**Kick-off: robot vacuum cleaner for mapped homes**

Our retail customers want a bagless robot vacuum cleaner for flats with hard floors and short carpet. It must learn the plan of the rooms and clean them in order, also in the dark. We plan 100,000 a year.

**Use**
- Turns on the spot in a 400 mm gap between chair legs and passes under furniture 110 mm high, measured over its rigid parts. It must notice when it is about to wedge itself there.
- Weighs less than 4 kg.
- Crosses door sills of 18 mm and travels at 0.2 m/s or more.
- Sweeps along walls and into corners.
- Touches furniture with less than 5 N at low speed, and stops at stairs.
- Fan suction 3,300 Pa; noise below 70 dB(A).
- Runs 3 hours on a charge at low suction, at a mean of 15 W, from the 14.4 V supply of our other cleaners.
- Holds at least 500 ml of dust. The owner empties it and washes its filter without tools, and also clears hair from the brushes without tools.
- A mop box will take the dust container's place. It carries 350 g of water, and its cloth lies on the floor.
- The top must not scratch when furniture edges drag over it.

**Dock**
The existing dock stays. It feeds 19 V, 1 A through two contacts that press up from below, 83 mm apart and 51.5 mm behind the robot's foremost point.

**Making it**
We are a plastics moulder with an appliance assembly line. Moulds may have straight side slides, but no collapsing cores. Assembly is by hand with electric screwdrivers, so every unit must be built and tried on the bench before it goes in, and the top must close without a wire attached to it.

**Design reasoning**

**A shape that can turn round**

The 400 mm gap decides the outline. A body with a square front cleans corners better, but at 350 mm wide its front corners lie 175 × √2 = 247 mm from the turning centre, so it needs 495 mm. I take a circle of 350 mm over the bumper. The price is the corner. With the body touching both walls, the corner is 247 mm from the centre. Two side brushes, 102.5 mm to each side and 94 mm ahead, reach 80 mm from their axes and so 219 mm from the centre. About 28 mm stays unswept.

Mapping in the dark rules out a camera alone. A turning laser scanner works without light but needs a clear view all round, so it must stand above the deck. The deck is at 80 mm and the turret at 100 mm. A turret can catch under a bed, so its cap floats on four screws and two springs, and a switch behind it trips when the cap is pushed down or rocked back.

The scanner fills the middle of the top. A container lifted out upward behind it would need a lid in the surface that furniture drags over. I make the bin a drawer at the rear, 226 mm wide between its straight sides, with about 600 ml under its filter frame. The mop box can use the same bay. The roller lies just ahead of the bin, the wheels beside the centre, and the battery and caster in front to balance the bin.

**Wheels that have to climb a sill**

I estimate 3.35 kg, or 33 N, with the centre of mass 16 mm ahead of the axle. The caster touches the floor 119 mm ahead, so each wheel carries 33 × 103/119 / 2 = 14 N.

A motor in line with the axle would start at the tyre's inner face, 109 mm from the centreline. With its 37 mm of can, encoder and socket it would end at 72 mm, before any gears. The fan's exhaust duct stands there. So the motor lies at the far end of a swinging gear case, and the case is the suspension arm. It drops the wheel by 25 mm over 26 degrees.

The spring has a rate of 0.40 N/mm and is stretched by 37 mm, which gives 14.6 N. It acts 38.5 mm above the pivot and the axle lies 55.5 mm behind it: 14.6 × 38.5/55.5 = 10 N at the tyre. That is less than the 14 N load, so on a flat floor the arm rests on its stop and the ride height stays at 10 mm.

Four spur stages give 32/12 × 42/12 × 38/12 × 28/14 = 59:1. The 370 motor's 4,700 rpm become 80 rpm, or 0.27 m/s on a 65 mm tyre. Its 3 W give 0.36 N m, about 0.24 N m after four meshes at 90%. I allow 0.15 N m for carpet, which is 9 N of push from both wheels. On an 18 mm sill a wheel has to lift 14 N at an arm of 29 mm, or 0.41 N m, against a short peak of 0.5 N m. At that peak the last gear sees 0.5/0.0128 = 39 N on a tooth 6 mm wide, about 25 MPa, which acetal carries briefly, as it yields at about 65. The axle runs in a 686 ball bearing next to the wheel and a sintered bush in the case lid.

In front, the nose slopes up at 40 degrees. The lowest points of the bumper are its screw heads at 19.8 mm.

**The roller and the way of the air**

The roller is 38 mm across and just touches the floor; its bristles end level with its blades. It has three spiral rows of bristles for carpet and three TPU blades for hard floors. Over its 147 mm of tufts each row turns by 105 degrees, so the three cover about 315 degrees and some part is nearly always on the floor. A 385 motor of 9 W drives it at 6.8:1, 1,000 rpm. That gives 0.086 N m, about 0.063 after three meshes, against the 0.06 I expect to need. A margin of 5% on a guess is too thin: the torque has to be measured on carpet, and a stronger motor fitted if it falls short. A polyfuse backs up a jam. The housing is fixed to the chassis. A floating one would follow carpet better, but it needs a flexible air joint and more height.

Air enters the bin through a port of 89 × 16 mm, rises through mesh, sponge and HEPA filter, and leaves through the lid. A duct climbs over the roller housing and leads it down into a bought 46 W blower on rubber mounts. The exhaust passes a foam silencer and leaves by the left vents. Foam rings on the fixed side seal both bin ports, so the drawer needs no coupling. A rubber flap keeps dust in when the bin is carried.

**Touching and seeing**

The bumper is a half ring that gives by 4 mm. Each of two levers has a spring of 0.27 N/mm pressed in by 7 mm, 1.9 N. With lever arms of 14.5 and about 20 mm the bumper needs 2.6 N to start and about 3.6 N at full travel, before friction. Three cliff sensors look down. The front one is 33 mm ahead of the trailing caster's contact, which leaves 0.12 s at full speed. None looks behind, so the robot may only reverse over floor it has just crossed.

**Energy and leads**

Three hours at 15 W need 45 Wh. Four 18650 cells in series, 3.5 Ah at 14.4 V and good for 8 A, hold 50 Wh. At full suction, 65 W, that lasts about 45 minutes. The pack is pushed onto seven blades from below. The main board lies over it with keyed plugs along its edges. Only the wheel motors' leads flex, by 26 degrees. The top cover carries no lead.

**Materials and moulds**

Most large pieces are ABS, with a 2.5 mm floor in the chassis and 0.6 degrees of draft. At a minute a shot, 100,000 chassis take 1,670 hours, so one cavity is enough. Its slides form only the side vents and the service port. The wheel gear cases are PC-ABS, the roller's PA6, and the gears acetal. Bin and lid are clear PC, so the owner sees the dust. The scratched top is answered with 3 mm toughened glass. At 557 g it is the heaviest piece, and the mass limit allows it. The top cover, turret cap and buttons get a UV-cured hard coat before assembly, with the bed of the glass masked for its tape.

**Building and servicing**

Wheel modules, roller unit, fan, scanner and bin are built on the bench. The chassis takes sensors and bumper levers, then roller unit, wheel modules, side gearmotors, exhaust, fan, duct and scanner, then the boards and the bin. The cover is screwed on from below, the bumper slides on from the front, and the glass is bonded. Battery, roller, guard, caster and side brushes go in last from below. The owner opens two latches and tilts out the roller; caster and side brushes pull off.

**Check against the brief**

- Gap of 400 mm: met, 357, since it turns about the axle 3.5 mm behind its centre. Height of 110 mm: met, 100. Wedging: a switch detects it; to be tested.
- Mass under 4 kg: met by estimate, 3.35 kg.
- Sill of 18 mm: missed. Head-on the bumper clears it by 1.8 mm, the nose slides up its edge and the peak torque suffices, but a wheel that climbs the edge by itself needs a friction of 29/14.5 = 2, so the tread blocks have to hook onto it. TPU alone gives about 1, and a straight edge bridges grooves that are 0.9 mm wide and zigzag by 2.8 mm: the tyre needs wider and deeper ones that run straight across, their size to be found on a real sill, perhaps at some cost in noise.
- Speed: met, 0.27 m/s against 0.2.
- Walls: met, the side brushes reach 182 mm to the side, 7 past the bumper. Corners: missed by about 28 mm. Tufts of 109 mm would reach in but run under the wheels, so the buyer has to say what gap may stay.
- Bump under 5 N: holds only up to about 0.08 m/s, where the springs take up 3.1 N × 4 mm = 12 mJ. That counts the body's mass alone; the motors' armatures and push lower the speed, which has to be worked out. Faster than that the bumper reaches its stops, so the controller has to slow the robot to it before it touches anything that the scanner or the eyes behind the bumper's pane have seen; to be tested. Stairs: to be tested.
- Suction: 3,300 Pa is the blower's rating; at the floor it will be less. Noise: to be tested.
- Three hours: to be tested. Cells of 3.2 Ah would hold 46 Wh against the 45 needed, a margin of 2%, and miss it once they age. A new pack of 3.5 Ah cells holds 3.5 × 14.4 = 50 Wh, which lasts three hours until a tenth is lost. With a fifth lost, the usual end of a pack's life, it runs 2.7 hours; three would take cells of 45/0.8/14.4 = 3.9 Ah, more than 18650s usually hold, and so larger ones in a larger bay, if the buyer expects that from an aged pack.
- Dust: met, about 600 ml against 500. Filter and brushes come out without tools.
- Mop box: 350 g of water about 107 mm behind the axle moves the centre of mass to (3.35 × 16 − 0.35 × 107)/3.7 = 4 mm ahead of it. The cloth must carry part of the box, or the caster lifts when the robot sets off; to be tested.
- Dock: met, pads 83 mm apart and 51.5 mm behind the front; charging takes 0.83 A × 16.8 V = 14 W of its 19 W.
- Scratching: met on the glass (Mohs 5.5, steel edges 4 to 5), missed on the turret cap, its collar, the buttons with their bezel and the outer rim, which are plastic. They get a UV-cured hard coat, which adds a coating step, but the miss stands until a loaded furniture edge dragged over the coat has proved it.
- Top closed without a wire: met, its switches sit on the scanner and the main board.
- Bench trials: wheel modules, roller unit, fan and scanner can run on their own plugs. The bumper and the turret cap reach their sensors only in the closed robot; whether a trial there will do is a question to the buyer.
- Moulds: the chassis needs only straight slides; the other pieces' draws have to be gone through before release.
- Mapping in the dark: the scanner provides it; to be tested.

The model that follows still has the narrow grooves. Its release waits for the tread and the coat, which have to prove themselves first, and for the roller's torque, the moulds' draws and the buyer's answers.

design.py (build123d, millimetres) builds the pieces and their assembly, and ends with product, the parts list, where each made piece names the folder of its shop programs. Its other words: bodies: what moves as one, the first standing still; joins: how the copies of a body hold; joints: a tree, each at 0 in the pose drawn; stops: copies that meet at the end of a range; couples: gears, screws, belts and cables; followers: pushed along until they touch; rolls: how it runs on the floor; springs: their two ends; cables: drawn only; order: each copy with the way it comes from, and how far; show: about six seconds of the product at work; along: threaded on before the wire is fixed; bends: pressed aside as the other moves; limbs: a latch, tab or flap that bends as part of its piece; yearly: how many are made in a year; spec: the ratings, loads, sizes and flows of such a product; drives: what moves each axis; tools: tool points with their payload. Part 1 of 4:

FILE: design.py
"""The front is toward -y, the robot's left toward +x."""
import math
from functools import cache

from build123d import *


# Mouldings and screws
WALL, DRAFT = 2.5, 0.6
BOSS, PILOT, CLEAR = 6, 2.3, 3.3  # for thread-forming screws of 2.9
SMALL_BOSS, SMALL_PILOT, SMALL_CLEAR = 4.6, 1.75, 2.6  # for thread-forming screws of 2.2
LEAD_IN = 0.3  # at the mouths of bores and seats

# Body
BUMPER_R, REAR_R, NOSE_R, NOSE_Y = 175, 172, 157, 2
UNDER, PARTING, FRONT_WALL, SEAM, TOP, TURRET_TOP = 10, 24.5, 32.5, 72.5, 80, 100  # heights
FLOOR = UNDER + WALL
FLAT_R, RIM_SLOPE, RAMP_Y, RAMP_SLOPE, SIDE_WALL = 137, 18.5, -104, 7, 2.9
NOSE_RAMP_Y, NOSE_SLOPE = -143.5, 40  # lifts the nose over a sill of 20
SHOULDER = (160, 8.5), (180, 15)  # where the rear half steps out behind the bumper
RECESS_X, RECESS_Y, RECESS_Z = 115.5, 50, 18  # seats for the mop holder
LABEL, CENTRE_SCREW, CENTRE_SEAT = (-50, -45.7, 50, -0.7), (0, -20.5), 13.5
TOWERS = [(62, -127), (-62, -127), (73.5, -38.5), (-70, -22), (125.5, 92.5), (-125.5, 92.5)]
SIDE_TOWERS, TOWER_TOP = [(151.3, -10), (-151.3, -10)], 60
VENT, VENT_Y, VENT_Z = (17, 2.6), (58, 78), range(37, 60, 5)  # level exhaust slots on both sides
SPEAKER_AT, SPEAKER_D, SPEAKER_Z = (-132, 70), 28, 22

# Battery, charging pads and cliff sensors
HATCH, HATCH_NOSE, HATCH_SCREW = (-69.5, -101, 69.5, -57.5), (-31.5, -108.5, 31.5, -95), (25.5, -102.5)
BATTERY_BAY, BATTERY_ROOF, HATCH_TONGUE_X = (-67.5, -98, 67.5, -59.7), 34, 40
BATTERY_Y = (BATTERY_BAY[1] + BATTERY_BAY[3]) / 2
BLADES_AT, BLADES_BODY, BLADES_EAR, BLADES_SEAT = (-36, BATTERY_Y), (21, 9), 14.5, 43  # the connector that the battery is pushed onto
BLADES, BATTERY_KEY = 7, 6.5  # the pack's contacts stand in a block on its top, which only fits its window one way round
PAD_AT, PAD_SIZE, PAD_FRAME, PAD_Z, PAD_SHEET, PAD_TAB = (41.5, -123.5), (22, 16.5), (28, 22), 10.6, 0.4, 6
CLIFFS = [(0, -149, 18.4, 0), (138.3, -67.3, 15.6, 64.5), (-138.3, -67.3, 15.6, -64.5)]  # x, y, z, angle
CLIFF_L, CLIFF_W, CLIFF_H = 21, 6, 13

# Caster
CASTER_AT, CUP_R, WELL_R, TRAIL, CASTER_R, CASTER_W = (0, -122.5), 21, 21.8, 7, 13, 21.5
MOUND_Z, CUP_Z, WELL_ROOF, STEM_D, STEM_TOP = 11, 8.5, 37, 5, 46

# Wheel modules, at the height they have on the floor. Their pieces are drawn about the axle: x rearward, y up, z outboard from the gear case's inner face.
AXLE_Y, TYRE_R, TYRE_W, CASE_X, CASE_W, TREADS = 3.5, 32.5, 18, 127.5, 16, 32
WHEEL_SLOT, ARM_SLOT = (106.5, -32, 129.5, 41.5), (126, -39.5, 145.8, 26)
RIM_R, WHEEL_MID, AXLE_D, PIVOT_D, PIN_D = 29.7, -9.75, 6, 4, 2
PIVOT, DROP, SPRING_PEG, SPRING_ANCHOR, PEG_D, STOP_D = (-55.5, -5.5), 26, (-50, 33), (35, 33), 4.2, 6.4
CASE_SCREWS, CASE_BEADS = [(16.8, -1), (-44, 26.8), (-23.5, -9.5)], (250, 290)  # two beads run across the case's round end
HOUSING, HOUSING_Z = (-63.5, -12.5, 40, 38.5), (-21.9, -0.7)
TYRE_RELIEF, BARREL_END, WEB_END = 0.6, -0.15, -36  # of the housing: the floor web ends where the wheel's opening begins
FEET, SEAT = [(119, -66), (110, 50), (94, -21)], 20  # on the chassis
LIFT_SWITCH = (-17, 1.5)  # the motor of a dropped arm presses its lever by 2.5
# Module, pinion, wheel, and the way from the wheel to its pinion; from the axle back to the motor
WHEEL_STAGES = [(0.8, 12, 32, 150), (0.6, 12, 42, 150), (0.5, 12, 38, 235), (0.5, 14, 28, 140)]
ROLLER_STAGES = [(0.6, 30, 30, 150), (0.6, 12, 30, 165), (0.5, 14, 38, 165)]
SHIFT, GEAR_Z, GEAR_L = 0.3, 2.5, 11  # profile shift of the pinions; the gears' place in the case
MOTOR_D, MOTOR_L, ROLLER_MOTOR_D, ROLLER_MOTOR_L, MOTOR_THREAD = 24.4, 30.8, 27.7, 38, 3.8  # 370 and 385 cans
# Their faces: shaft, bearing boss and its height, thread, and distance of the two holes
FACE_370, FACE_385 = (2, 6.4, 1.6, 3, 17), (2.3, 10, 2.6, 2.5, 16)

# Side brushes
BRUSH_AT, DOME_R, DOME_Z, HUB_R, ARM_R, TUFT_R, BRUSH_ANGLE = (102.5, -94), 30, 6, 13.2, 27, 80, 59
HUB_Z, ARM_Z, BRUSH_SHAFT = 2.6, (2, 5.4), 4
GEARMOTOR_ANGLE, GEARMOTOR_EAR, GEARMOTOR_SEAT = 128, (10, 18), 21

# Main roller and guard
ROLLER_Y, ROLLER_R, ROLLER_X, CORE_R, CORE_L, FLANGE_R, TWIST, BLADE_LEAD = 39.5, 19, -1, 10, 152, 12.5, -108, -28
ROW_ANGLE = -72
GUARD, MOUTH, DRIVE_SLOT = (-87, 11.3, 92.5, 73.3), (-81, 17.5, 79, 56.8), (-104, 24.8, -86, 50.8)
WIRE_PITCH, STRIP_PITCH, STRIP_Y, LATCH_X, LATCH_W = 54, 45, 65.5, 47, 26
CHAMBER_R, DRIVE_X, CORE_BORE, STUB, CAP_R = 21.5, -87.5, 10.6, 6, 9.6
CAP_NECK, SOCKET_MOUTH = (8.2, 1.6), -4.5  # radius and length of the bearing cap's neck; where the drive's socket begins
TUFT_HOLE, TUFT_DEPTH, TUFT_PITCH, ROW_TUFTS, ROW_PLACES = 2, 3, 3.6, 13, (-52, 0, 52)  # each row has three lengths, between the guard's wires
HOOD_SCREWS, DRIVE_SCREWS, GUARD_TONGUE_X = [(-38, 2), (86, 2), (99, 60)], [(-35.5, -2.8), (27.5, -2.8)], 58
DRIVE_LID_SCREWS = [(5, 12.2), (-48, 16.3), (-24.4, 25.5)]
INLET, OUTLET, SEAL_Y = (-44.5, 28, 44.5, 44), (28, 59.5, 60, 69), 73.6  # x0, z0, x1, z1 of the bin's ports

# Bin
BAY_Y, BAY_X, RAIL_X, FLARE, BIN_X = 76, 113, 110, ((110, 108.6), 35), 104
CREASE_Y, CREASE_R, BIN_SLOPE = -39, 156, 12.5
BIN_WALL, BIN_RIM, LID_RIM, LID_TOP, FRAME_Z, GASKET, HINGE_X = 2.3, 55.6, 57.6, 72.2, 54, 3, 73  # 600 ml under the frame; the lid squeezes the gasket by a third
HINGE = 72.6, (BIN_RIM + LID_RIM) / 2
CATCH_X, CATCH_W, CATCH_R, CATCH_ROOT, CATCH_Z, CATCH_BEND = 25, 4, 169.5, 62.5, 53, 6  # two tongues hold the lid shut
BARB, BARB_SLOPE = 0.85, 45  # height of their barbs, and slope of the face that holds
LATCH_AT, LATCH_POCKET, LATCH_HALF = (0, 156), (29, 144), 22
LATCH_SEAT, LATCH_TOP, LATCH_SILL, LATCH_TRAVEL, HOOK_Y = 32, 52, 38, 3, 161
FLAP, FLAP_ROOT = (INLET[0] - 2.5, INLET[1] - 2.5, INLET[2] + 2.5, INLET[3] + 6), INLET[3] + 0.5  # shuts the inlet when the fan stops
FLAP_SHEET, FLAP_OPEN, BIN_MAGNET, FRAME_GRIP = 0.6, 60, (-100, 79.6, 6, 3), (100.5, 100, 16, 12)  # magnet: x, y of its face, diameter, length; grips: x, y, length, height
MESH_BARS, MESH_ROWS = [(3, 42), (46.5, 87)], [(83, 108), (114, 160)]

# Bumper: it gives rearward by BUMP and sideways by SWAY, and passes over a sill of 20
BUMPER_SWEEP, STRIP_R, STRIP_SCREW_R = 91.8, 160, 166.5
STRIP_SCREWS = (10.8, 27.8, 47.3, 66.7, 85.2)  # degrees from the front, to each side
STRIP_RIBS = (7, 14.5, 21.5, 29.2, 36, 43, 50, 57, 64, 70.5, 77, 83, 90)
STRIP_Z, SHELF_Z, BUMP, SWAY, GUIDES, GUIDE_R, GUIDE_D = 23, 27.1, 4, 2, (37, 57), 162.5, 3.6
REST_X, REST_Y = (157.5, 163), -28  # the bumper's rear lugs and the chassis's tabs overlap between these
WINDOW_Z, WINDOW_X = (40, 58), 150
LEVER_AT, LEVER_Z, LEVER_NOSE, LEVER_TAIL, LEVER_SPRING = (29, -141), 29.8, 19.5, (38.7, -112), (24.5, -126.5)
FORK_AT, FORK_SCREW, WALL_SENSOR_ANGLE = (42.5, -111.5, 17), 8.5, -54
EYE_R, EYE_ANGLES, EYE_PITCH, SHADE_R = 142.4, (-15, 0, 15), 5.4, (145.2, 164)  # the shades stay clear of the pane when the bumper bends on its stops

# Fan, scanner, top and boards
FAN_AT, FAN_R, FAN_Z, FAN_EAR_R, FAN_EARS, FAN_SEAT = (44, -17), 30, (26, 42), 35.5, (150, 255, 345), 24
DUCT_Z, DUCT_BEND, DUCT_SCREWS, DUCT_SEAT = (44.1, 56.5), (6, 46), [(20.5, 28), (67.5, 28)], 52
EXHAUST_X, EXHAUST_Y, EXHAUST_R = (82.1, 104.8, 117.5, 135), (-10, 47.4, 71.5, 88.5), 169.2  # the way from the fan to the left vents
EXHAUST_FLOOR, EXHAUST_BEND, EXHAUST_TOP, EXHAUST_SCREWS, SILENCER = (24.9, 31.6), (14, 30), 62, [(86, -14.6), (121.5, 82.5)], (137, 5)
LEAD_CLIP_X, LEAD_CLIP_Y, LEAD_CLIP_Z = -77.4, (-22, 36), (52, 63)  # leads from the rear pass here, clear of the scanner's belt
SCANNER_AT, SCANNER_Z, SCANNER_EAR, SCANNER_MOTOR, BELT_Z = CENTRE_SCREW, 58, (20, 34), (-48, 0), 65
HEAD_R, HEAD_PULLEY, MOTOR_PULLEY, BRACKET_Z, BRACKET_LEGS = 31, 24, 4.5, 48, [(-20, -44), (-20, 0)]
TURRET_R, TURRET_POSTS, TURRET_TRAVEL, TURRET_SWITCH = 37, 43.5, 3, (41.5, 106)  # the switch, by radius and angle, is at the rear, which sinks when the cap is struck from the front
TURRET_EARS = (90, 270), (150, 330)  # of the springs, of the stops
PLATE_Z, GLASS_R, GLASS, TAPE, BUTTONS, BUTTON_D, KEY_TRAVEL = 73.9, 160.5, 3, 0.5, [(0, -92), (0, -112)], 14, 0.3
BOARD, BOARD_Z, FRONT_BOARD_Z, GAP_Y = 1.6, 50, 46, -130.5  # leads pass between the boards at GAP_Y
BOARD_SCREWS, FRONT_BOARD_SCREWS = [(58, -79), (-58, -79), (14, -110), (-14, -110)], [(9, -139.5), (-9, -139.5)]
SERVICE_PORT, SERVICE_Z, SERVICE_SCREWS = (-110, 34.3, -89.5, 43.4), 36, [(-106.5, 61), (-92.5, 61)]  # the port: x0, z0, x1, z1; it takes the 10.6 x 8.5 body of a USB micro-B plug
# Wire, outside, active coils, free length, fitted length
SMALL_SPRING, LATCH_SPRING = (0.4, 6.2, 5, 19, 12), (0.7, 11, 5, 26, LATCH_TOP - 2 - LATCH_SEAT)
TURRET_SPRING = (0.35, 5.8, 9, 17, 12)  # 0.5 N each: a push of 5 N from the front rocks the cap onto its switch
WHEEL_SPRING = (0.75, 6, 56, 44, SPRING_ANCHOR[0] - SPRING_PEG[0] - PEG_D)


# ---------------------------------------------------------------- places
def tan(angle):
    return math.tan(math.radians(angle))


def polar(r, angle, about=(0, 0)):
    return about[0] + r * math.cos(math.radians(angle)), about[1] + r * math.sin(math.radians(angle))


def ahead(r, angle):
    """A point at an angle from the front, positive to the left."""
    return polar(r, angle - 90)


def pair(*points):
    """Each point, and its twin on the right."""
    return [(side * x, y) for x, y in points for side in (1, -1)]


def both(angles):
    return [side * a for a in angles for side in (1, -1)]


def swung(point, about, angle):
    x, y = point[0] - about[0], point[1] - about[1]
    return polar(math.hypot(x, y), math.degrees(math.atan2(y, x)) + angle, about)


def train(stages):
    """Centre and tooth phase of each shaft, from the output back to the motor."""
    shafts = [((0, 0), 0)]
    for module, pinion, wheel, way in stages:
        centre, phase = shafts[-1]
        shafts.append((polar(module * (pinion + wheel) / 2, way, centre), way + 180 + (180 - (phase - way) * wheel) / pinion))
    return shafts


WHEEL_TRAIN, ROLLER_TRAIN = train(WHEEL_STAGES), train(ROLLER_STAGES)
WHEEL_MOTOR, ROLLER_MOTOR = WHEEL_TRAIN[-1][0], ROLLER_TRAIN[-1][0]
WHEEL_MOTOR_ANGLE, ROLLER_MOTOR_ANGLE = 70, 75
GEARMOTOR_SCREWS = pair(*[swung((BRUSH_AT[0] + GEARMOTOR_EAR[0], BRUSH_AT[1] + s * GEARMOTOR_EAR[1]), BRUSH_AT, GEARMOTOR_ANGLE) for s in (1, -1)])
FAN_SCREWS = [polar(FAN_EAR_R, a, FAN_AT) for a in FAN_EARS]
SCANNER_EARS = pair(SCANNER_EAR, (SCANNER_EAR[0], -SCANNER_EAR[1]))
SCANNER_SCREWS = [(x + SCANNER_AT[0], y + SCANNER_AT[1]) for x, y in SCANNER_EARS]
SPRUNG_POSTS, STOP_POSTS = ([polar(TURRET_POSTS, a, SCANNER_AT) for a in angles] for angles in TURRET_EARS)
RING_Z = PLATE_Z - 2
SPRUNG_END, STOP_END = RING_Z - TURRET_SPRING[4], RING_Z - TURRET_TRAVEL
SCRAPER_SCREWS = [(ROLLER_X + (k - 1.5) * STRIP_PITCH, STRIP_Y) for k in range(4)]
WIRES, LATCHES = ([ROLLER_X + s * x for s in (1, -1)] for x in (WIRE_PITCH / 2, LATCH_X))
BLADES_SCREWS = [(BLADES_AT[0] + s * BLADES_EAR, BLADES_AT[1]) for s in (1, -1)]
FORK_SCREWS = pair((FORK_AT[0] + FORK_SCREW, FORK_AT[1]))
ALONG_X = Plane.YZ  # sketch in y and z, heights along x
ALONG_Y = Plane(origin=(0, 0, 0), x_dir=(1, 0, 0), z_dir=(0, -1, 0))  # sketch in x and z, heights toward the front


# ---------------------------------------------------------------- sketches
def rect(x0, y0, x1, y1, r=0, grow=0):
    with BuildSketch() as sketch:
        with Locations(((x0 + x1) / 2, (y0 + y1) / 2)):
            size = abs(x1 - x0) + 2 * grow, abs(y1 - y0) + 2 * grow
            RectangleRounded(*size, r) if r else Rectangle(*size)
    return sketch.sketch


def rects(points, w, h, r=0):
    with BuildSketch() as sketch:
        with Locations(*points):
            RectangleRounded(w, h, r) if r else Rectangle(w, h)
    return sketch.sketch


def discs(d, *points):
    with BuildSketch() as sketch:
        with Locations(*(points or [(0, 0)])):
            Circle(d / 2)
    return sketch.sketch


def slot(a, b, w):
    with BuildSketch() as sketch:
        SlotCenterPoint(((a[0] + b[0]) / 2, (a[1] + b[1]) / 2), b, w)
    return sketch.sketch


def outline(*points):
    """A closed outline through points; a pair of points is an arc through the first to the second."""
    edges, last = [], points[0]
    for point in (*points[1:], points[0]):
        if isinstance(point[0], tuple):
            edges.append(Edge.make_three_point_arc(last, *point))
            last = point[1]
        elif math.dist(last, point) > 1e-6:
            edges.append(Edge.make_line(last, point))
            last = point
    with BuildSketch() as sketch:
        add(Face(Wire(edges)))
    return sketch.sketch


def wrap(*circles):
    """The outline of a band drawn anticlockwise round circles (x, y, r); r = 0 is a corner."""
    runs = []
    for a, b in zip(circles, (*circles[1:], circles[0])):
        out = math.degrees(math.atan2(b[1] - a[1], b[0] - a[0]) - math.acos((a[2] - b[2]) / math.dist(a[:2], b[:2])))
        runs.append((a, b, out))
    points = [polar(circles[0][2], runs[0][2], circles[0])]
    for (_, b, out), (_, _, on) in zip(runs, (*runs[1:], runs[0])):
        points.append(polar(b[2], out, b))
        if b[2]:
            points.append((polar(b[2], out + (on - out) % 360 / 2, b), polar(b[2], on, b)))
    return outline(*points)


def sector(r0, r1, a0, a1):
    """Part of a ring about the centre, between two angles from the front."""
    mid = (a0 + a1) / 2
    return outline(ahead(r0, a0), ahead(r1, a0), (ahead(r1, mid), ahead(r1, a1)), ahead(r0, a1), (ahead(r0, mid), ahead(r0, a0)))


def twin(sketch):
    """The sketch and its mirror image on the right."""
    return sketch + sketch.mirror(Plane.YZ)


def several(sketches):
    first, *rest = sketches
    return first + rest if rest else first


def teeth(module, count, shift):
    """Involute spur teeth, 20 degrees, each a tenth of the module thin; one tooth lies on x."""
    pitch = module * count / 2
    base, tip, root = pitch * math.cos(math.radians(20)), pitch + module * (1 + shift), pitch - module * (1.25 - shift)
    involute = lambda r: math.sqrt((r / base) ** 2 - 1) - math.acos(base / r)
    half = lambda r: math.degrees(module * (math.pi / 2 + 2 * shift * tan(20) - 0.1) / (2 * pitch) + involute(pitch) - involute(max(r, base)))
    mid, points = (root + 2 * tip) / 3, []
    for k in range(count):
        flank = lambda r, side: polar(r, 360 * k / count + side * half(r))
        points += [flank(root, -1), (flank(mid, -1), flank(tip, -1)), flank(tip, 1), (flank(mid, 1), flank(root, 1))]
    return outline(*points)


# ---------------------------------------------------------------- features
def prism(sketch, z0, z1, lean=DRAFT, on=Plane.XY):
    """The sketch, true to size at z0, drawn to z1 and narrowing by the draft angle on the way."""
    way = (0, 0, math.copysign(1, z1 - z0))
    with BuildPart() as tool:
        extrude(Pos(0, 0, z0) * sketch, amount=abs(z1 - z0), dir=way)
    solids = tool.solids()
    if lean:
        solids = [s.draft([f for f in s.faces() if abs(f.normal_at().Z) < 0.5], Plane((0, 0, z0), z_dir=way), lean) for s in solids]
    return Part([on.location * s for s in solids])


def spun(profile, at=(0, 0), arc=360, start=0):
    """A profile (radius, height) turned about the upright through at."""
    with BuildPart() as tool:
        revolve(Plane.XZ * profile, Axis.Z, arc)
    return Pos(*at) * Rot(0, 0, start) * tool.part


def pad(sketch, z0, z1, lean=DRAFT, on=Plane.XY):
    add(prism(sketch, z0, z1, lean, on))


def pocket(sketch, z0, z1, lean=DRAFT, on=Plane.XY):
    cut(prism(sketch, z0, z1, lean, on))


def cut(*tools):
    add(list(tools), mode=Mode.SUBTRACT)


def posts(points, d, z0, z1, lean=DRAFT):
    """Round posts that stand on z0 and are d across at their free end z1."""
    return prism(discs(d, *points), z1, z0, -lean)


def bores(points, d, z0, z1):
    return prism(discs(d, *points), z0, z1, 0)


def cored(points, d, mouth, end):
    """Holes that are d across half way down, and open toward their mouth."""
    return prism(discs(d + abs(end - mouth) * tan(0.5), *points), mouth, end, 0.5)


def lead_in(points, d, mouth, way, size=LEAD_IN):
    """Chamfers of holes that run from their mouth up (1) or down (-1)."""
    return prism(discs(d + 2 * size, *points), mouth, mouth + way * (size + 0.1), 45)


def waisted(d, z0, waist, z1, at=(0, 0)):
    """A bore that two cores form, which meet where it is d across."""
    flank = [(d / 2 + abs(z - waist) * tan(0.5), z) for z in (z0, waist, z1)]
    return spun(outline((0, z0), *flank, (0, z1)), at)


def twisted(section, length, angle):
    """The section screwed along z, true to its angle at z = 0."""
    start = Pos(0, 0, -length / 2) * Rot(0, 0, -angle / 2) * section.face()
    return Solid.extrude_linear_with_rotation(start, (0, 0, -length / 2), (0, 0, length), angle)


# ---------------------------------------------------------------- chassis
def bay_plan(half, gap=0):
    """The bin's bay, so wide to each side; gap moves its front and its flared corners back."""
    (x, y), angle = FLARE
    flare = lambda at: (at, y + (at - x) * tan(angle) + gap / math.cos(math.radians(angle)))
    side = [(half, BAY_Y + gap), flare(half), flare(140), (140, 200)]
    return outline(*side, *[(-a, b) for a, b in side[::-1]])


def cliff_plan(grow, cliffs=CLIFFS):
    return several([slot(*[polar(s * (CLIFF_L - CLIFF_W) / 2, angle, (x, y)) for s in (1, -1)], CLIFF_W + 2 * grow) for x, y, _, angle in cliffs])


def body_plan(inset=0, half=BAY_X):
    side = [(x, y + inset) for x, y in SHOULDER] + [(SHOULDER[1][0], 200)]
    rear = discs(2 * (REAR_R - inset)) & outline(*side, *[(-x, y) for x, y in side[::-1]])
    return discs(2 * (NOSE_R - inset), (0, NOSE_Y)) + rear - bay_plan(half + inset, -inset)


def hatch_plan(grow):
    return rect(*HATCH, 2.5, grow) + rect(*HATCH_NOSE, 3, grow)


@cache
def ground(lift):
    """All that lies below the underside, or below a skin so far inside it."""
    z, far = UNDER + lift, 185
    with BuildPart() as part:
        add(spun(outline((0, z), (FLAT_R, z), (far, z + (far - FLAT_R) * tan(RIM_SLOPE)), (far, -1), (0, -1)), start=90))
        # Ramp at the front, and seats for the mop holder
        pad(outline((RAMP_Y, 0), (RAMP_Y, z), (-160, z + (160 + RAMP_Y) * tan(RAMP_SLOPE)), (-160, 0)), -135, 135, 0, ALONG_X)
        x, y = RECESS_X - lift, RECESS_Y - lift
        pad(twin(outline((x, y), (175, y), (140, 125), (x - 2.2, 125), (x - 2.2, 72), (x, 68))), 5, RECESS_Z + lift, 1)
        # Domes over the side brushes, the mound round the caster, and frames of the charging pads
        crown = [(0, DOME_Z + 1.6 + lift), (24, DOME_Z + 1.6 + lift), (DOME_R - lift / 2, z - 0.3)] if lift else [(0, DOME_Z), (16, DOME_Z), ((24, DOME_Z + 1.1), (DOME_R, z - 0.3))]
        cut(*[spun(outline(*crown, (DOME_R + 4 - lift, 26), (0, 26)), at) for at in pair(BRUSH_AT)],
            prism(wrap((*CASTER_AT, 24 - lift), (-13, -156, 2.5 - lift), (13, -156, 2.5 - lift)), MOUND_Z + lift, 26, -4),
            prism(rects(pair(PAD_AT), *(s - 2 * lift for s in PAD_FRAME), 3 - lift), PAD_Z + lift, 18, -20))
        z = MOUND_Z + lift
        pad(outline((NOSE_RAMP_Y, 0), (NOSE_RAMP_Y, z), (-160, z + (160 + NOSE_RAMP_Y) * tan(NOSE_SLOPE)), (-160, 0)), -60, 60, 0, ALONG_X)
    return part.part


def guide_tabs():
    """The bumper's wall lands on the front pair at the end of its travel."""
    tabs = several([sector(NOSE_R - 3.5, r, a - 3, a + 3) for a, r in zip(GUIDES, (BUMPER_INSIDE, GUIDE_R + 5))])
    return twin(tabs) & discs(2 * BUMPER_INSIDE, (0, BUMP))


def guide_window(x, y):
    """A peg rests in the point of the window. The flanks turn a push from the side into travel to the rear, and centre the bumper again."""
    corners = (0, 0), (SWAY, SWAY), (SWAY, BUMP + 0.4), (-SWAY, BUMP + 0.4), (-SWAY, SWAY)
    return wrap(*[(x + a, y + b, GUIDE_D / 2 + 0.05) for a, b in corners])


WALL_SENSOR_Z = WINDOW_Z[0] + 3, WINDOW_Z[1] - 2


def sensor_plan(half):
    return Rot(0, 0, WALL_SENSOR_ANGLE) * rect(-half, -162, half, -148)


def vents(side):
    return prism(rects([(y, z) for y in VENT_Y for z in VENT_Z], *VENT, 0.8), side * REAR_R, side * 140, DRAFT, ALONG_X)


def service_window(grow=0):
    return prism(rect(*SERVICE_PORT, 1.5, grow), -BAY_Y - 0.5, SIDE_WALL + 0.5 - BAY_Y, DRAFT, ALONG_Y)


def latch_notches(grow=0):
    return rects([(x, BAY_Y - 2) for x in LATCHES], LATCH_W + 2 + grow, 8 + grow)


def tongue_slots(y1):
    return twin(rect(HATCH_TONGUE_X - 7, BATTERY_BAY[3] - 1, HATCH_TONGUE_X + 7, y1))


# Bulkheads and floor ribs, by the height of their tops
RIBS = [(62, [((s * 149.5, -6.4), (s * 149.5, 30)) for s in (1, -1)] + [((s * 149.5, 30), (s * 134, 46)) for s in (1, -1)]),
        (34, [((s * 149.5, 22), (s * 168.5, 22)) for s in (1, -1)] + [((s * 143, 37), (s * 164, 43)) for s in (1, -1)] + [((-86, -50), (-86, -30)), ((-86, -30), (-73, -24))]),
        (19, [((-86, -50), (-28, -50)), ((-66, -22), (-12, -22)), ((-48, -57), (-48, -6)), ((-10, -57), (-10, -34)), ((12, -57), (12, -34)), ((12, -47), (28, -47)), ((77, -40), (103, -40)),
              *[((s * 70, -62), (s * 104, -58)) for s in (1, -1)], *[((s * 62, -101), (s * 62, -122)) for s in (1, -1)]])]


def make_chassis():
    bulges = cliff_plan(2.4, CLIFFS[1:])
    with BuildPart() as part:
        # Tub: underside, rim and the rails of the bin
        pad(body_plan(half=RAIL_X) + bulges, PARTING, 0)
        pad(body_plan(), PARTING, SEAM)
        cut(ground(0), prism(body_plan(SIDE_WALL - 0.15), 8, SEAM + 1, -DRAFT) - ground(WALL))
        pocket(rect(-180, -180, 180, SHOULDER[0][1] - 0.5) + rect(-159, 0, 159, 15) - sensor_plan(11), FRONT_WALL, SEAM + 1, -DRAFT)
        # The nose wall rises to a cradle for the wall sensor
        cut(prism(sensor_plan(12), WALL_SENSOR_Z[1] - 3, SEAM + 1, 0), prism(sensor_plan(8), WALL_SENSOR_Z[0], WALL_SENSOR_Z[1], -DRAFT))
        pocket(rect(-84, BAY_Y - 5, 84, BAY_Y + 2), INLET[1] - 3.2, SEAM + 1, -DRAFT)
        # Bumper: notches for its lugs and levers, and guide tabs
        pocket(twin(sector(148, 160, 5.5, 33.3)), SHELF_Z - 0.05, FRONT_WALL + 1, -DRAFT)
        pad(guide_tabs(), PARTING, PARTING + WALL, 0)
        pad(twin(rect(153, REST_Y - 5, REST_X[1], REST_Y + 5 + BUMP, 1)), PARTING, SHELF_Z - 0.05, 0)
        pocket(several([guide_window(*ahead(GUIDE_R, a)) for a in both(GUIDES)]), PARTING, PARTING + WALL, 0)
        # What stands on the floor: wells, towers, curbs and bosses
        x0, _, x1, y1 = WHEEL_SLOT
        curb_end = x0 - 1, AXLE_Y + HOUSING[0]  # the curb carries the whole length of the wheel's housing, and runs on to its front boss
        spring_x, spring_y = LEVER_SPRING
        standing = [
            prism(hatch_plan(2.4), 8, FLOOR + 2),
            prism(rect(*BATTERY_BAY, 3, 2.1), 8, BATTERY_ROOF + 2),
            prism(discs(2 * WELL_R + 4.2, CASTER_AT), 8, WELL_ROOF + 2),
            prism(discs(11.4, *TOWERS), 8, TOWER_TOP + 1.5),
            prism(discs(10.4, *SIDE_TOWERS), 8, TOWER_TOP + 1.5, 0.5),
            posts([CENTRE_SCREW], 13.4, 8, CENTRE_SEAT + WALL),
            prism(twin(rect(x0 - 2, curb_end[1], x0, y1 + 2) + rect(x0 - 1, y1, x1, y1 + 2) + slot(curb_end, FEET[0], 2)), 8, SEAT),
            prism(cliff_plan(1.8, CLIFFS[:1]), 8, CLIFFS[0][2] + CLIFF_H - 1.2),
            posts(pair(*FEET) + HOOD_SCREWS + BRACKET_LEGS, BOSS, 8, SEAT),
            posts(GEARMOTOR_SCREWS, BOSS, 8, GEARMOTOR_SEAT),
            posts(FAN_SCREWS, BOSS, 8, FAN_SEAT),
            *[posts([at], BOSS, 8, z) for at, z in zip(EXHAUST_SCREWS, EXHAUST_FLOOR)],
            prism(rects([(LEAD_CLIP_X - 3, LEAD_CLIP_Y[0])], 1.4, 6), LEAD_CLIP_Z[1], 8, -0.5), prism(rects([(LEAD_CLIP_X, LEAD_CLIP_Y[0])], 6, 1.3), LEAD_CLIP_Z[0], 8, -0.5),
            posts(SERVICE_SCREWS, SMALL_BOSS, 8, SERVICE_Z),
            posts(pair(HATCH_SCREW), SMALL_BOSS + 1, 8, 21),
            posts(FORK_SCREWS, SMALL_BOSS, 8, FORK_AT[2] + 1.5),
            prism(rects(pair(FORK_AT[:2]), 1.4, 10), 8, FORK_AT[2]),
            posts(pair(LEVER_AT), 6, 8, LEVER_Z - 0.1),
            prism(twin(rect(21.8, spring_y - 5, spring_x, spring_y + 5) + rects([(spring_x + 1, spring_y + s * 4.1) for s in (1, -1)], 5, 1.6)), 8, LEVER_Z + 5),
            spun(outline(*[(SPEAKER_D / 2 + r, z) for r, z in ((-1, 18), (1.6, 18), (1.6, SPEAKER_Z + 2), (0.05, SPEAKER_Z + 2), (0.05, SPEAKER_Z), (-1, SPEAKER_Z))]), SPEAKER_AT),
            *[prism(several([slot(a, b, 1.3) for a, b in ribs]), top, 8, -0.5) for top, ribs in RIBS],
        ]
        mop_hooks = twin(outline((127.6, 49), (130, 49), (130, 59.5), (128.6, 60.5), (125.8, 57), (127.6, 56.4)))
        add([several(standing) - ground(1), prism(bulges, PARTING, CLIFFS[1][2] + CLIFF_H - 1.2), prism(bulges, PARTING, 0) - ground(1),
             posts(pair(LEVER_AT), SMALL_BOSS, LEVER_Z - 1, LEVER_Z + 5.3), posts([CASTER_AT], STEM_D + 4, WELL_ROOF + 1, STEM_TOP),
             posts(BOARD_SCREWS[:2], BOSS, BATTERY_ROOF + 1, BOARD_Z), posts(BOARD_SCREWS[2:], BOSS, WELL_ROOF + 1, BOARD_Z), posts(BLADES_SCREWS, SMALL_BOSS, BATTERY_ROOF + 1, BLADES_SEAT),
             posts(FRONT_BOARD_SCREWS, SMALL_BOSS, WELL_ROOF + 1, FRONT_BOARD_Z), prism(mop_hooks, RECESS_Z + 1, 13.6, 1),
             prism(rects([(-7, GAP_Y + s * 1.5) for s in (1, -1)], 5, 1.4), WELL_ROOF + 1, WELL_ROOF + 6)])  # the last: a clip for a lead
        # Wells and recesses, open below
        cut(prism(hatch_plan(0.25), 9, FLOOR, 0), prism(rect(*BATTERY_BAY, 1), 9, BATTERY_ROOF), prism(discs(2 * WELL_R + 0.2, CASTER_AT), 9, WELL_ROOF, 0.5),
            prism(rect(*LABEL, 6, 1.2), 9, UNDER + 0.8, 40), prism(discs(9.6, CENTRE_SCREW), 9, CENTRE_SEAT, 1),
            prism(discs(7.6, *TOWERS), 9, TOWER_TOP - 2), prism(discs(7.1, *SIDE_TOWERS), 9, TOWER_TOP - 2, 0.5),
            prism(discs(2 * HUB_R + 2, *pair(BRUSH_AT)), 5, DOME_Z + 1.6, 2))
        # Openings for wheels, roller, cliff sensors, pads, latches and air
        cut(prism(twin(rect(*WHEEL_SLOT, 1.5) + rect(*ARM_SLOT, 2)), 9, SEAT + 1, -DRAFT), prism(rect(*GUARD, 2.5) + rect(*DRIVE_SLOT, 1.5), 9, FRONT_WALL, -DRAFT),
            *[prism(cliff_plan(0, [c]), MOUND_Z, WELL_ROOF + 3, -DRAFT) for c in CLIFFS], prism(rects([CLIFFS[0][:2]], CLIFF_L + 6, 5), CLIFFS[0][2] + CLIFF_H - 1.2, FRONT_WALL + 1, -DRAFT),
            prism(cliff_plan(3, CLIFFS[1:]), CLIFFS[1][2] + CLIFF_H - 1.2, FRONT_WALL + 1, -DRAFT), prism(latch_notches(), FLOOR + 0.8, FRONT_WALL, -DRAFT), prism(tongue_slots(HATCH[3] + 3.5), FLOOR, 17, 0), vents(1), vents(-1),
            prism(rects(pair(*[(PAD_AT[0] + s * (PAD_SIZE[0] / 2 - 0.6), PAD_AT[1]) for s in (1, -1)]), 1.5, PAD_TAB + 0.3), 9, 14, 0))
        # Hollow under the roller's gear case
        x0, y0, x1, _ = DRIVE_SLOT
        pocket(outline((y0 + 1, UNDER + 0.9), (y0 + 1, FLOOR + 0.1), (y0 - 5.4, FLOOR + 0.1), (y0 - 0.6, UNDER + 0.9)), x0, x1, 0, ALONG_X)
        # Holes
        cut(bores(TOWERS + SIDE_TOWERS + [CENTRE_SCREW], CLEAR, 9, TOWER_TOP + 1), bores(TOWERS + SIDE_TOWERS, BOSS + 0.5, TOWER_TOP, TOWER_TOP + 2),
            bores([CASTER_AT], STEM_D + 0.2, WELL_ROOF - 1, STEM_TOP), bores(pair(BRUSH_AT), 10, 5, 14),
            cored(pair(*FEET) + HOOD_SCREWS + BRACKET_LEGS, PILOT, SEAT, UNDER + 1.8), cored(GEARMOTOR_SCREWS + FAN_SCREWS, PILOT, FAN_SEAT, FLOOR),
            cored(BOARD_SCREWS, PILOT, BOARD_Z, WELL_ROOF + 1.6),
            cored(FRONT_BOARD_SCREWS, SMALL_PILOT, FRONT_BOARD_Z, WELL_ROOF + 1.6), cored(pair(HATCH_SCREW), SMALL_PILOT, 9, 19.5),
            cored(FORK_SCREWS, SMALL_PILOT, 20, 12.6), cored(SERVICE_SCREWS, SMALL_PILOT, SERVICE_Z, SERVICE_Z - 8), service_window(), cored(pair(LEVER_AT), SMALL_PILOT, LEVER_Z + 6, LEVER_Z - 3),
            cored(BLADES_SCREWS, SMALL_PILOT, BLADES_SEAT, BATTERY_ROOF + 2), prism(rects([BLADES_AT], *(s + 0.5 for s in BLADES_BODY), 1), BATTERY_ROOF - 1, BATTERY_ROOF + 3, 0),
            prism(rects([BLADES_AT], *(s + 1.7 for s in BLADES_BODY), 1.6), BATTERY_ROOF, BATTERY_ROOF + 0.7, 45),
            *[cored([at], PILOT, z, z - 10) for at, z in zip(EXHAUST_SCREWS, EXHAUST_FLOOR)],
            prism(discs(STEM_D + 1.2, CASTER_AT), WELL_ROOF, WELL_ROOF + 1, 30))
    return part.part


def make_service_plug():
    x0, z0, _, z1 = SERVICE_PORT
    with BuildPart() as part:
        pad(rect(*SERVICE_PORT, 1.5, 0.15), 0, SIDE_WALL - 0.4)
        pocket(rect(x0 + 1.5, z0 + 2, x0 + 4, z1 - 2, 0.6), 0, 1.2)  # for a fingernail
    return part.part


BATTERY_PAD = (16, 24, 2)


def make_battery_pad():
    with BuildPart() as part:
        pad(rects([(0, 0)], *BATTERY_PAD[:2], 2), 0, BATTERY_PAD[2], 0)
    return part.part


def hinge_relief(y, way):
    """A bevel under the edge that a cover is swung in about."""
    return prism(outline((y, FLOOR - 0.3), (y + way, FLOOR - 0.3), (y + way, UNDER - 1), (y - way * 1.1, UNDER - 1)), -100, 100, 0, ALONG_X)


def make_battery_hatch():
    with BuildPart() as part:
        pad(hatch_plan(0) - discs(2 * WELL_R + 0.4, CASTER_AT), UNDER, FLOOR, 0)
        pad(rects(pair((HATCH_TONGUE_X, HATCH[3] - 1)), 12, 2), FLOOR, FLOOR + 0.2, 0)
        pad(rects(pair((HATCH_TONGUE_X, HATCH[3] + 0.2)), 12, 4.4), FLOOR + 0.2, FLOOR + 1.6, 0)  # tongues
        pad(rects([(x, -79) for x in (-45, -15, 15, 45)], 1.2, 32), FLOOR, FLOOR + 0.6, 0)  # ribs under the battery
        cut(hinge_relief(HATCH[3], 1), bores(pair(HATCH_SCREW), SMALL_CLEAR, 9, 13), bores(pair(HATCH_SCREW), 5.4, 9, UNDER + 1))
    return part.part


def charging_pad(folded):
    """The contact with its two tabs, straight as it is stamped or folded over inside the chassis."""
    t, r, half = PAD_SHEET, PAD_SHEET, PAD_SIZE[0] / 2
    top, back = t + WALL, 2.6
    inner, bend = half - t, r + t
    heel = [(half - bend, 0), (polar(bend, -45, (half - bend, bend)), (half, bend))]
    throat = [(inner, bend), (polar(r, -45, (half - bend, bend)), (half - bend, t))]
    knee, tip = (half - bend, top - r), top - r + math.pi / 2 * (r + t / 2) + back
    if folded:
        end = [(half, knee[1]), (polar(bend, 45, knee), (knee[0], top + t)), (knee[0] - back, top + t), (knee[0] - back, top), (knee[0], top), (polar(r, 45, knee), (inner, knee[1]))]
    else:
        end = [(half, tip), (inner, tip)]
    with BuildPart() as part:
        pad(rect(-half, -PAD_SIZE[1] / 2, half, PAD_SIZE[1] / 2, 1.5) - rects(pair((half, 0)), 2 * bend + 1, PAD_TAB + 1.6), 0, t, 0)
        pad(twin(outline((half - 2, 0), *heel, *end, *throat, (half - 2, t))), -PAD_TAB / 2, PAD_TAB / 2, 0, ALONG_Y)
    return part.part


def make_charging_pad():
    return charging_pad(True)


def make_cliff_window():
    own = [(0, 0, 0, 0)]
    with BuildPart() as part:
        pad(cliff_plan(0, own), 0, CLIFF_H, -DRAFT)
        pad(rects(pair((CLIFF_L / 2, 0)), 3.6, 3, 0.5), CLIFF_H - 1.2, CLIFF_H, 0)  # ears
        pocket(cliff_plan(-1.1, own), 1.2, CLIFF_H + 1, -DRAFT)
    return part.part


# ---------------------------------------------------------------- top
def bezel_plan(grow):
    return slot(*BUTTONS, BUTTON_D + 8 + 2 * grow)


def make_top_cover():
    hole, bed = TURRET_R + 2.2, TOP - GLASS - TAPE
    with BuildPart() as part:
        add(spun(outline((0, PLATE_Z), (163.4, PLATE_Z), (163.6, TOP - WALL), (165, TOP - WALL), ((168.2, 76.3), (169.7, 73.6)), (169.8, SEAM), (REAR_R, SEAM),
                         (REAR_R - 0.02, 74), ((169.9, 78.1), (165, TOP)), (GLASS_R + 1.1, TOP), (GLASS_R + 1, bed), (0, bed)), start=90))
        # Collar round the turret, and the bezel of the buttons
        add([prism(discs(2 * hole + 4.4, SCANNER_AT), bed - 1, TOP + 2, 2), prism(bezel_plan(0), bed - 1, TOP, 2)])
        # Ribs: a ring and spokes, and guides over the bin
        spokes = several([slot(polar(70, a), polar(150, a), 1.3) for a in (0, 25, 155, 180, 205, 230, 250, 290, 310, 335)])
        guides = rects(pair((30, 119), (85, 106)), 1.3, 74)
        pad(spokes + guides + (discs(200) - discs(197.4) - rect(-20, -120, 20, 0)), PLATE_Z, SEAM, 0)
        pad(rect(-14, HOOK_Y + 0.2, 14, HOOK_Y + 2), PLATE_Z, SEAM, 0)  # catch of the bin's latch
        pocket(rect(-9, HOOK_Y - 4.5, 9, HOOK_Y + 0.2), PLATE_Z, PLATE_Z + 0.8, 0)
        # Skirt behind the bumper, notched for the sensors
        skirt = (discs(2 * NOSE_R + 0.4, (0, NOSE_Y)) - discs(2 * NOSE_R - 5, (0, NOSE_Y))) & rect(-180, -180, 180, -18)
        pad(skirt, PLATE_Z + 0.5, FRONT_WALL + 0.3, 0.5)
        pocket(sector(148, 162, -20, 20), WINDOW_Z[1] - 2, FRONT_WALL, -DRAFT)
        pocket(several([sector(148, 162, a - 2.5, a + 2.5) for *_, a in CLIFFS[1:]]), FRONT_WALL + 9, FRONT_WALL, -DRAFT)
        pocket(sensor_plan(11.5), WALL_SENSOR_Z[1] + 0.3, FRONT_WALL, -DRAFT)
        add([posts(TOWERS + SIDE_TOWERS, BOSS, PLATE_Z + 1, TOWER_TOP), posts(SPRUNG_POSTS, SMALL_BOSS, PLATE_Z + 1, SPRUNG_END), posts(STOP_POSTS, SMALL_BOSS, PLATE_Z + 1, STOP_END)])
        cut(prism(discs(2 * hole, SCANNER_AT), TOP + 2, SEAM, -DRAFT), prism(bezel_plan(-2), SEAM - 1, TOP - 2, 1), bores(BUTTONS, BUTTON_D + 0.5, TOP - 3, TOP + 1), lead_in(BUTTONS, BUTTON_D + 0.5, TOP - 2, 1, 0.6),
            cored(TOWERS + SIDE_TOWERS, PILOT, TOWER_TOP, PLATE_Z), cored(SPRUNG_POSTS + STOP_POSTS, SMALL_PILOT, SPRUNG_END, PLATE_Z + 1.2))
    return part.part


def make_glass():
    with BuildPart() as part:
        pad(discs(2 * GLASS_R) - discs(2 * TURRET_R + 11, SCANNER_AT) - bezel_plan(1), 0, GLASS, 0)
    return part.part


TAPES = {"outer": (GLASS_R - 12, GLASS_R - 2), "inner": (TURRET_R + 7, TURRET_R + 17)}


def tape(which):
    with BuildPart() as part:
        pad(discs(2 * TAPES[which][1]) - discs(2 * TAPES[which][0]), 0, TAPE, 0)
    return part.part


def make_outer_tape():
    return tape("outer")


def make_inner_tape():
    return tape("inner")


KEY_TOP, PLUNGER_D, KEY_GRIP = BOARD_Z + BOARD + 9, 3.5, 4


def make_button():
    """It is pressed onto its switch's plunger, and the cover comes down over it."""
    r, foot = BUTTON_D / 2, KEY_TOP - KEY_GRIP
    with BuildPart() as part:
        add(spun(outline((0, foot), (2.8, foot), (3.05, TOP - 1.2), (r - 1.5, TOP - 1.2), (r - 1.45, TOP - 3.8), (r + 1.4, TOP - 3.8), (r + 1.4, TOP - 2.5),
                         (r, TOP - 2.5), (r, TOP + 0.1), (r - 0.5, TOP + 0.6), (r - 3, TOP + 0.3), (0, TOP + 0.3))))
        cut(cored([(0, 0)], PLUNGER_D - 0.025, foot, KEY_TOP), cored([(0, 0)], 2.6, KEY_TOP, TOP - 1.6), lead_in([(0, 0)], PLUNGER_D, foot, 1))
    return part.part


def turret_cone(grow=0):
    """The turret's outside, from its hidden ring up."""
    return spun(outline((0, RING_Z), (TURRET_R + 1 + grow, RING_Z), (TURRET_R - 0.3 + grow, TURRET_TOP - 2.5),
                        ((TURRET_R - 1.1 + grow, TURRET_TOP - 0.7 + grow), (TURRET_R - 2.9 + grow, TURRET_TOP + grow)), (0, TURRET_TOP + grow)))


TURRET_EAVE = TURRET_TOP - 6


def make_turret_cap():
    """A rail from above pushes it down; one from the front rocks it about its front ear, and the rear sinks by 3.7 at the switch."""
    with BuildPart() as part:
        add(turret_cone())
        cut(turret_cone(-2))
        # Four windows for the laser leave four pillars
        pillars = Rot(0, 0, 45) * (rect(-45, -2.2, 45, 2.2) + rect(-2.2, -45, 2.2, 45))
        pocket(discs(86) - discs(60) - pillars, TURRET_EAVE, RING_Z - 1, -DRAFT)
        ears = [polar(TURRET_POSTS, a) for angles in TURRET_EARS for a in angles]
        pad(discs(2 * TURRET_POSTS + 3) + discs(10, *ears) - (discs(2 * TURRET_R + 2.2) - pillars) - discs(2 * TURRET_R - 1), RING_Z, PLATE_Z, 0)
        cut(bores(ears, SMALL_BOSS + 0.5, RING_Z, PLATE_Z))
    return part.part


def make_scanner_bracket():
    x, y = SCANNER_AT
    a, b = SCANNER_EAR
    with BuildPart() as part:
        pad(rect(x - a - 7, y - b - 4.5, x + a + 4.5, y + b + 4.5, 4), BRACKET_Z, BRACKET_Z + 2, 0)
        add([posts([SCANNER_AT], 18, BRACKET_Z, CENTRE_SEAT + WALL, 1), posts(BRACKET_LEGS, 11, BRACKET_Z, SEAT), posts(SCANNER_SCREWS, BOSS, BRACKET_Z + 1, SCANNER_Z)])
        cut(posts([SCANNER_AT], 14.4, BRACKET_Z + 3, CENTRE_SEAT + WALL + 2, 1), posts(BRACKET_LEGS, 7.4, BRACKET_Z + 3, SEAT + 2))
        add(posts([SCANNER_AT], BOSS, CENTRE_SEAT + WALL + 1, CENTRE_SEAT + 12))
        cut(bores(BRACKET_LEGS, CLEAR, SEAT, SEAT + 3), cored([SCANNER_AT], PILOT, CENTRE_SEAT, CENTRE_SEAT + 10.5), cored(SCANNER_SCREWS, PILOT, SCANNER_Z, BRACKET_Z + 1.2))
    return part.part


def duct_plan(grow):
    half = (OUTLET[2] - OUTLET[0]) / 2 + grow
    return wrap((*FAN_AT, half), (FAN_AT[0] + half, SEAL_Y + 5, 0), (FAN_AT[0] - half, SEAL_Y + 5, 0))


def duct_layer(low, high):
    """What lies between two of the duct's levels, each given at the fan and at the bin."""
    line = lambda z: list(zip((-60, *DUCT_BEND, SEAL_Y), (z[0], z[0], z[1], z[1])))
    return prism(outline(*line(low), *line(high)[::-1]), 0, 100, 0, ALONG_X)


DUCT_FLOOR, DUCT_RIM = (DUCT_Z[0], OUTLET[1] - 2), (DUCT_Z[1] - 2, OUTLET[3])


def raised(levels, by):
    return [z + by for z in levels]


def make_fan_duct():
    with BuildPart() as part:
        add(prism(duct_plan(2.2), OUTLET[3], 40) & duct_layer(DUCT_FLOOR, DUCT_RIM))
        for x, y in DUCT_SCREWS:
            pad(slot((x, y), (FAN_AT[0], y), 7), DUCT_SEAT, DUCT_SEAT + 2, 0)
        cut(prism(duct_plan(0), OUTLET[3] + 1, 40) & duct_layer(raised(DUCT_FLOOR, 2), raised(DUCT_RIM, 2)))
        cut(bores([FAN_AT], 26, 40, 47), bores(DUCT_SCREWS, CLEAR, DUCT_SEAT, DUCT_SEAT + 2))
    return part.part


def make_fan_duct_lid():
    with BuildPart() as part:
        add(prism(duct_plan(2.3), 40, 80, 0) & duct_layer(DUCT_RIM, raised(DUCT_RIM, 2)))
        add(prism(duct_plan(-0.4) & rect(0, -60, 100, SEAL_Y - 6), 40, 80, 0) & duct_layer(raised(DUCT_RIM, -0.6), raised(DUCT_RIM, 1)))  # spigot
    return part.part

SEAL, SEAL_W, SEAL_LAND = 4, 4, 3  # the bin squeezes them by 37%, and by 27% once the play of its latch is taken up


def port_seal(port, low):
    x0, _, x1, z1 = port
    out = (SEAL_W + SEAL_LAND) / 2
    with BuildPart() as part:
        pad(rect(x0 - out, low, x1 + out, z1 + out, 3) - rect(*port, 1, out - SEAL_W), 0, SEAL, 0)
    return part.part


def make_inlet_seal():
    return port_seal(INLET, INLET[1] - SEAL_LAND)


def make_outlet_seal():
    return port_seal(OUTLET, LID_RIM)


FAN_SEAL, EXHAUST_FOAM = (27, 35, 3), (24, 19.2, 3)


def make_fan_seal():
    with BuildPart() as part:
        pad(discs(FAN_SEAL[1]) - discs(FAN_SEAL[0]), 0, FAN_SEAL[2], 0)
    return part.part


def make_exhaust_foam():
    """It seals the fan's outlet to the exhaust duct, which squeezes it by a quarter."""
    with BuildPart() as part:
        pad(rects([(0, 0)], *EXHAUST_FOAM[:2], 2) - rects([(0, 0)], 17, 13, 1), 0, EXHAUST_FOAM[2], 0)
    return part.part


EXHAUST_WALL = 1.8


def exhaust_plan(inset):
    """From the fan rearward between roller and wheel, then outward to the vents."""
    (x0, x1, x2, x3), (y0, y1, y2, y3), i, skew = EXHAUST_X, EXHAUST_Y, inset, inset * tan(22.5)
    return outline((x0 + i, y0 + i), (x1 - 8 - skew, y0 + i), (x1 - i, y0 + 8 + skew), (x1 - i, y1 + i), (180, y1 + i), (180, y3 - i), (x3 + skew, y3 - i), (x2 + skew, y2 - i), (x0 + 12 + skew, y2 - i), (x0 + i, y2 - 12 - skew))


def exhaust_layer(low, high):
    """What lies between two heights over the duct's sole, which climbs over the roller's bearing."""
    line = lambda by: list(zip((-40, *EXHAUST_BEND, 110), (z + by for z in EXHAUST_FLOOR for _ in range(2))))
    return prism(outline(*line(low), *line(high)[::-1]), 70, 190, 0, ALONG_X)


def make_exhaust_duct():
    low, y = EXHAUST_FLOOR[0], FAN_AT[1] + sum(FAN_OUTLET[1:]) / 2
    with BuildPart() as part:
        add(prism(exhaust_plan(0) & discs(2 * EXHAUST_R), low, EXHAUST_TOP, 0.5) & exhaust_layer(2, 50))
        cut(prism(exhaust_plan(EXHAUST_WALL), low, EXHAUST_TOP - 2, 0.5), prism(rects([(EXHAUST_X[0], y)], 8, 17), FAN_Z[1] - 1.5, low, -1))
    return part.part


def make_exhaust_duct_floor():
    with BuildPart() as part:
        ears = several([slot(at, polar(6, angle, at), 7) for at, angle in zip(EXHAUST_SCREWS, (90, -45))])
        add(prism((exhaust_plan(0) & discs(2 * EXHAUST_R)) + ears, 20, 40, 0) & exhaust_layer(0, 2))
        add(prism(exhaust_plan(EXHAUST_WALL + 0.3) & rect(70, -30, SILENCER[0] - 1, 100), 20, 40, 0) & exhaust_layer(1, 2.6))  # spigot
        cut(bores(EXHAUST_SCREWS, CLEAR, 20, 40))
    return part.part


def make_silencer_foam():
    """Coarse open-cell foam across the duct, just inside the vents."""
    with BuildPart() as part:
        pad(rect(EXHAUST_Y[1] + EXHAUST_WALL, EXHAUST_FLOOR[1] + 2, EXHAUST_Y[3] - EXHAUST_WALL, EXHAUST_TOP - 2, 1), 0, SILENCER[1], 0)
    return part.part


def make_eye_shade():
    """Two black tunnels keep the pane from mirroring an emitter into its receiver."""
    front, back = (-r for r in SHADE_R[::-1])
    with BuildPart() as part:
        pad(rect(-EYE_PITCH - 0.3, front, EYE_PITCH + 0.3, back), 0, 5.4, 3)
        pocket(rects(pair((EYE_PITCH / 2, front)), 3.4, 60), 0, 4.1)
    return part.part


# ---------------------------------------------------------------- bumper
BUMPER_INSIDE = BUMPER_R - 3
BUMPER_SCREWS = [ahead(STRIP_SCREW_R, a) for a in both(STRIP_SCREWS)]


def bumper_opening(grow=0):
    return prism(rect(-WINDOW_X, WINDOW_Z[0], WINDOW_X, WINDOW_Z[1], 3, grow), 75, BUMPER_R + 20, -0.5, ALONG_Y)


def bumper_inside(z):
    return BUMPER_INSIDE + (z - SHELF_Z) * tan(DRAFT)


def make_bumper():
    top = SEAM - 0.8
    with BuildPart() as part:
        add(spun(outline((BUMPER_INSIDE + 0.1, STRIP_Z), (BUMPER_R - 1.6, STRIP_Z), ((BUMPER_R - 0.5, STRIP_Z + 1.7), (BUMPER_R, SHELF_Z)), (BUMPER_R - 0.45, top - 1.5),
                         (BUMPER_R - 1.5, top), (bumper_inside(top), top), (BUMPER_INSIDE, SHELF_Z)), arc=2 * BUMPER_SWEEP, start=-90 - BUMPER_SWEEP))
        # The ends lean away from the parting
        for way in (1, -1):
            pocket(rect(-180, 5, 180, 20), SHELF_Z, SHELF_Z + way * 50, -DRAFT)
        cut(bumper_opening())
        # Lugs that ride on the chassis, at the front and near both ends, and shelves with bosses for the strip
        lugs = [sector(153.5, BUMPER_INSIDE + 1, a - 3.6, a + 3.6) for a in both(STRIP_SCREWS[:2])]
        shelves = [sector(STRIP_SCREW_R - 2.6, BUMPER_INSIDE + 1, a - 1.2, a + 1.2) for a in both(STRIP_SCREWS[2:])]
        pad(several(lugs + shelves) + (twin(rect(REST_X[0], REST_Y - 5, 180, REST_Y + 5, 1)) & discs(2 * BUMPER_INSIDE + 2)), SHELF_Z, SHELF_Z + WALL, 0)
        add(posts(BUMPER_SCREWS, SMALL_BOSS, SHELF_Z, STRIP_Z))
        # Gussets on the lugs
        low, high, wall = SHELF_Z + WALL - 0.5, PANE_Z[0] - 0.5, BUMPER_INSIDE + 1
        gussets = several([sector(160, wall, a + s - 0.28, a + s + 0.28) for a in both(STRIP_SCREWS[:2]) for s in (2.4, 0, -2.4)])
        add(prism(gussets, low, high) & spun(outline((161, low), (wall, low), (wall, high), (BUMPER_INSIDE - 0.5, high)), start=90))
        cut(cored(BUMPER_SCREWS, SMALL_PILOT, STRIP_Z, SHELF_Z + 1.6))
    return part.part


PANE_Z, PANE_SWEEP = (WINDOW_Z[0] - 4, WINDOW_Z[1] + 4), 62.5


def make_bumper_window():
    z0, z1 = PANE_Z
    with BuildPart() as part:
        add(spun(outline((bumper_inside(z0) - 1.9, z0), (bumper_inside(z0), z0), (bumper_inside(z1), z1), (bumper_inside(z1) - 1.9, z1)), arc=2 * PANE_SWEEP, start=-90 - PANE_SWEEP))
    return part.part


def make_bumper_strip():
    under, edge, end = STRIP_Z - 2, BUMPER_INSIDE + 0.4, BUMPER_SWEEP - 0.2
    with BuildPart() as part:
        plan = sector(STRIP_R, edge, -end, end) - twin(wrap(*[(*ahead(STRIP_R - 7, a), 10.6) for a in (61, 66.5)]))
        pad(plan, STRIP_Z, under, 0)
        ribs = several([sector(STRIP_SCREW_R - 2.6, edge - 0.5, a - 0.17, a + 0.17) for a in (0, *both(STRIP_RIBS))])
        pad(ribs + sector(edge - 1.2, edge, -end, end), under, under - 0.8, 0)
        # Pegs in the chassis's windows, with ribs that keep the bumper down
        add(posts([ahead(GUIDE_R, a) for a in both(GUIDES)], GUIDE_D, STRIP_Z, PARTING + WALL))
        pad(several([sector(GUIDE_R - 1.5, GUIDE_R + 3, a + s - 0.22, a + s + 0.22) for a in both(GUIDES) for s in (1.7, -1.7)]), STRIP_Z, PARTING - 0.25, 0)
        cut(bores(BUMPER_SCREWS, SMALL_CLEAR, under, STRIP_Z), bores(BUMPER_SCREWS, 4.8, under - 1, under + 0.6))
    return part.part


LEVER_MID, LEVER_SEAT = LEVER_Z + 1.25, LEVER_SPRING[0] + SMALL_SPRING[4]


def bumper_lever(side):
    (x, y), spring_y = LEVER_TAIL, LEVER_SPRING[1]
    with BuildPart() as part:
        nose = (*ahead(bumper_inside(LEVER_Z) - 2.52, LEVER_NOSE), 2.5)
        pad(wrap((*LEVER_AT, 3.9), nose) + wrap((*LEVER_AT, 3.2), (x, -135, 2.2)) + slot((x, -135), (x, y), 4), LEVER_Z, LEVER_Z + 2.5, 0)
        add(posts([LEVER_AT], 7.6, LEVER_Z + 1, LEVER_Z + 5))
        # Seat and peg of the spring, and the flag
        for way in (1, -1):
            pad(rect(LEVER_SEAT, spring_y - 3.6, LEVER_SEAT + 2, spring_y + 3.6), LEVER_MID, LEVER_MID + way * 3.4)
        pad(discs(3.8, (spring_y, LEVER_MID)), LEVER_SEAT + 1, LEVER_SEAT - 3, 3, ALONG_X)
        pad(rect(x - 1.5, y - 0.7, x + 5.5, y + 0.7), LEVER_MID, FORK_AT[2] + 4)
        cut(bores([LEVER_AT], SMALL_BOSS + 0.35, LEVER_Z, LEVER_Z + 5))
        if side < 0:
            mirror(about=Plane.YZ, mode=Mode.REPLACE)
    return part.part


def make_left_bumper_lever():
    return bumper_lever(1)


def make_right_bumper_lever():
    return bumper_lever(-1)


def coil(sizes):
    wire, outer, _, _, fitted = sizes
    with BuildPart() as part:
        pad(discs(outer) - discs(outer - 2 * wire), 0, fitted, 0)
    return part.part


def make_small_spring():
    return coil(SMALL_SPRING)


def make_turret_spring():
    return coil(TURRET_SPRING)


def make_latch_spring():
    return coil(LATCH_SPRING)


def make_wheel_spring():
    return coil(WHEEL_SPRING)


# ---------------------------------------------------------------- gears
CASE_FLOOR, LID_Z, PIN_Z = 2, CASE_W - 2, 0.5  # the gears' pins are as long as the case is wide, and stand between the ends of two blind holes
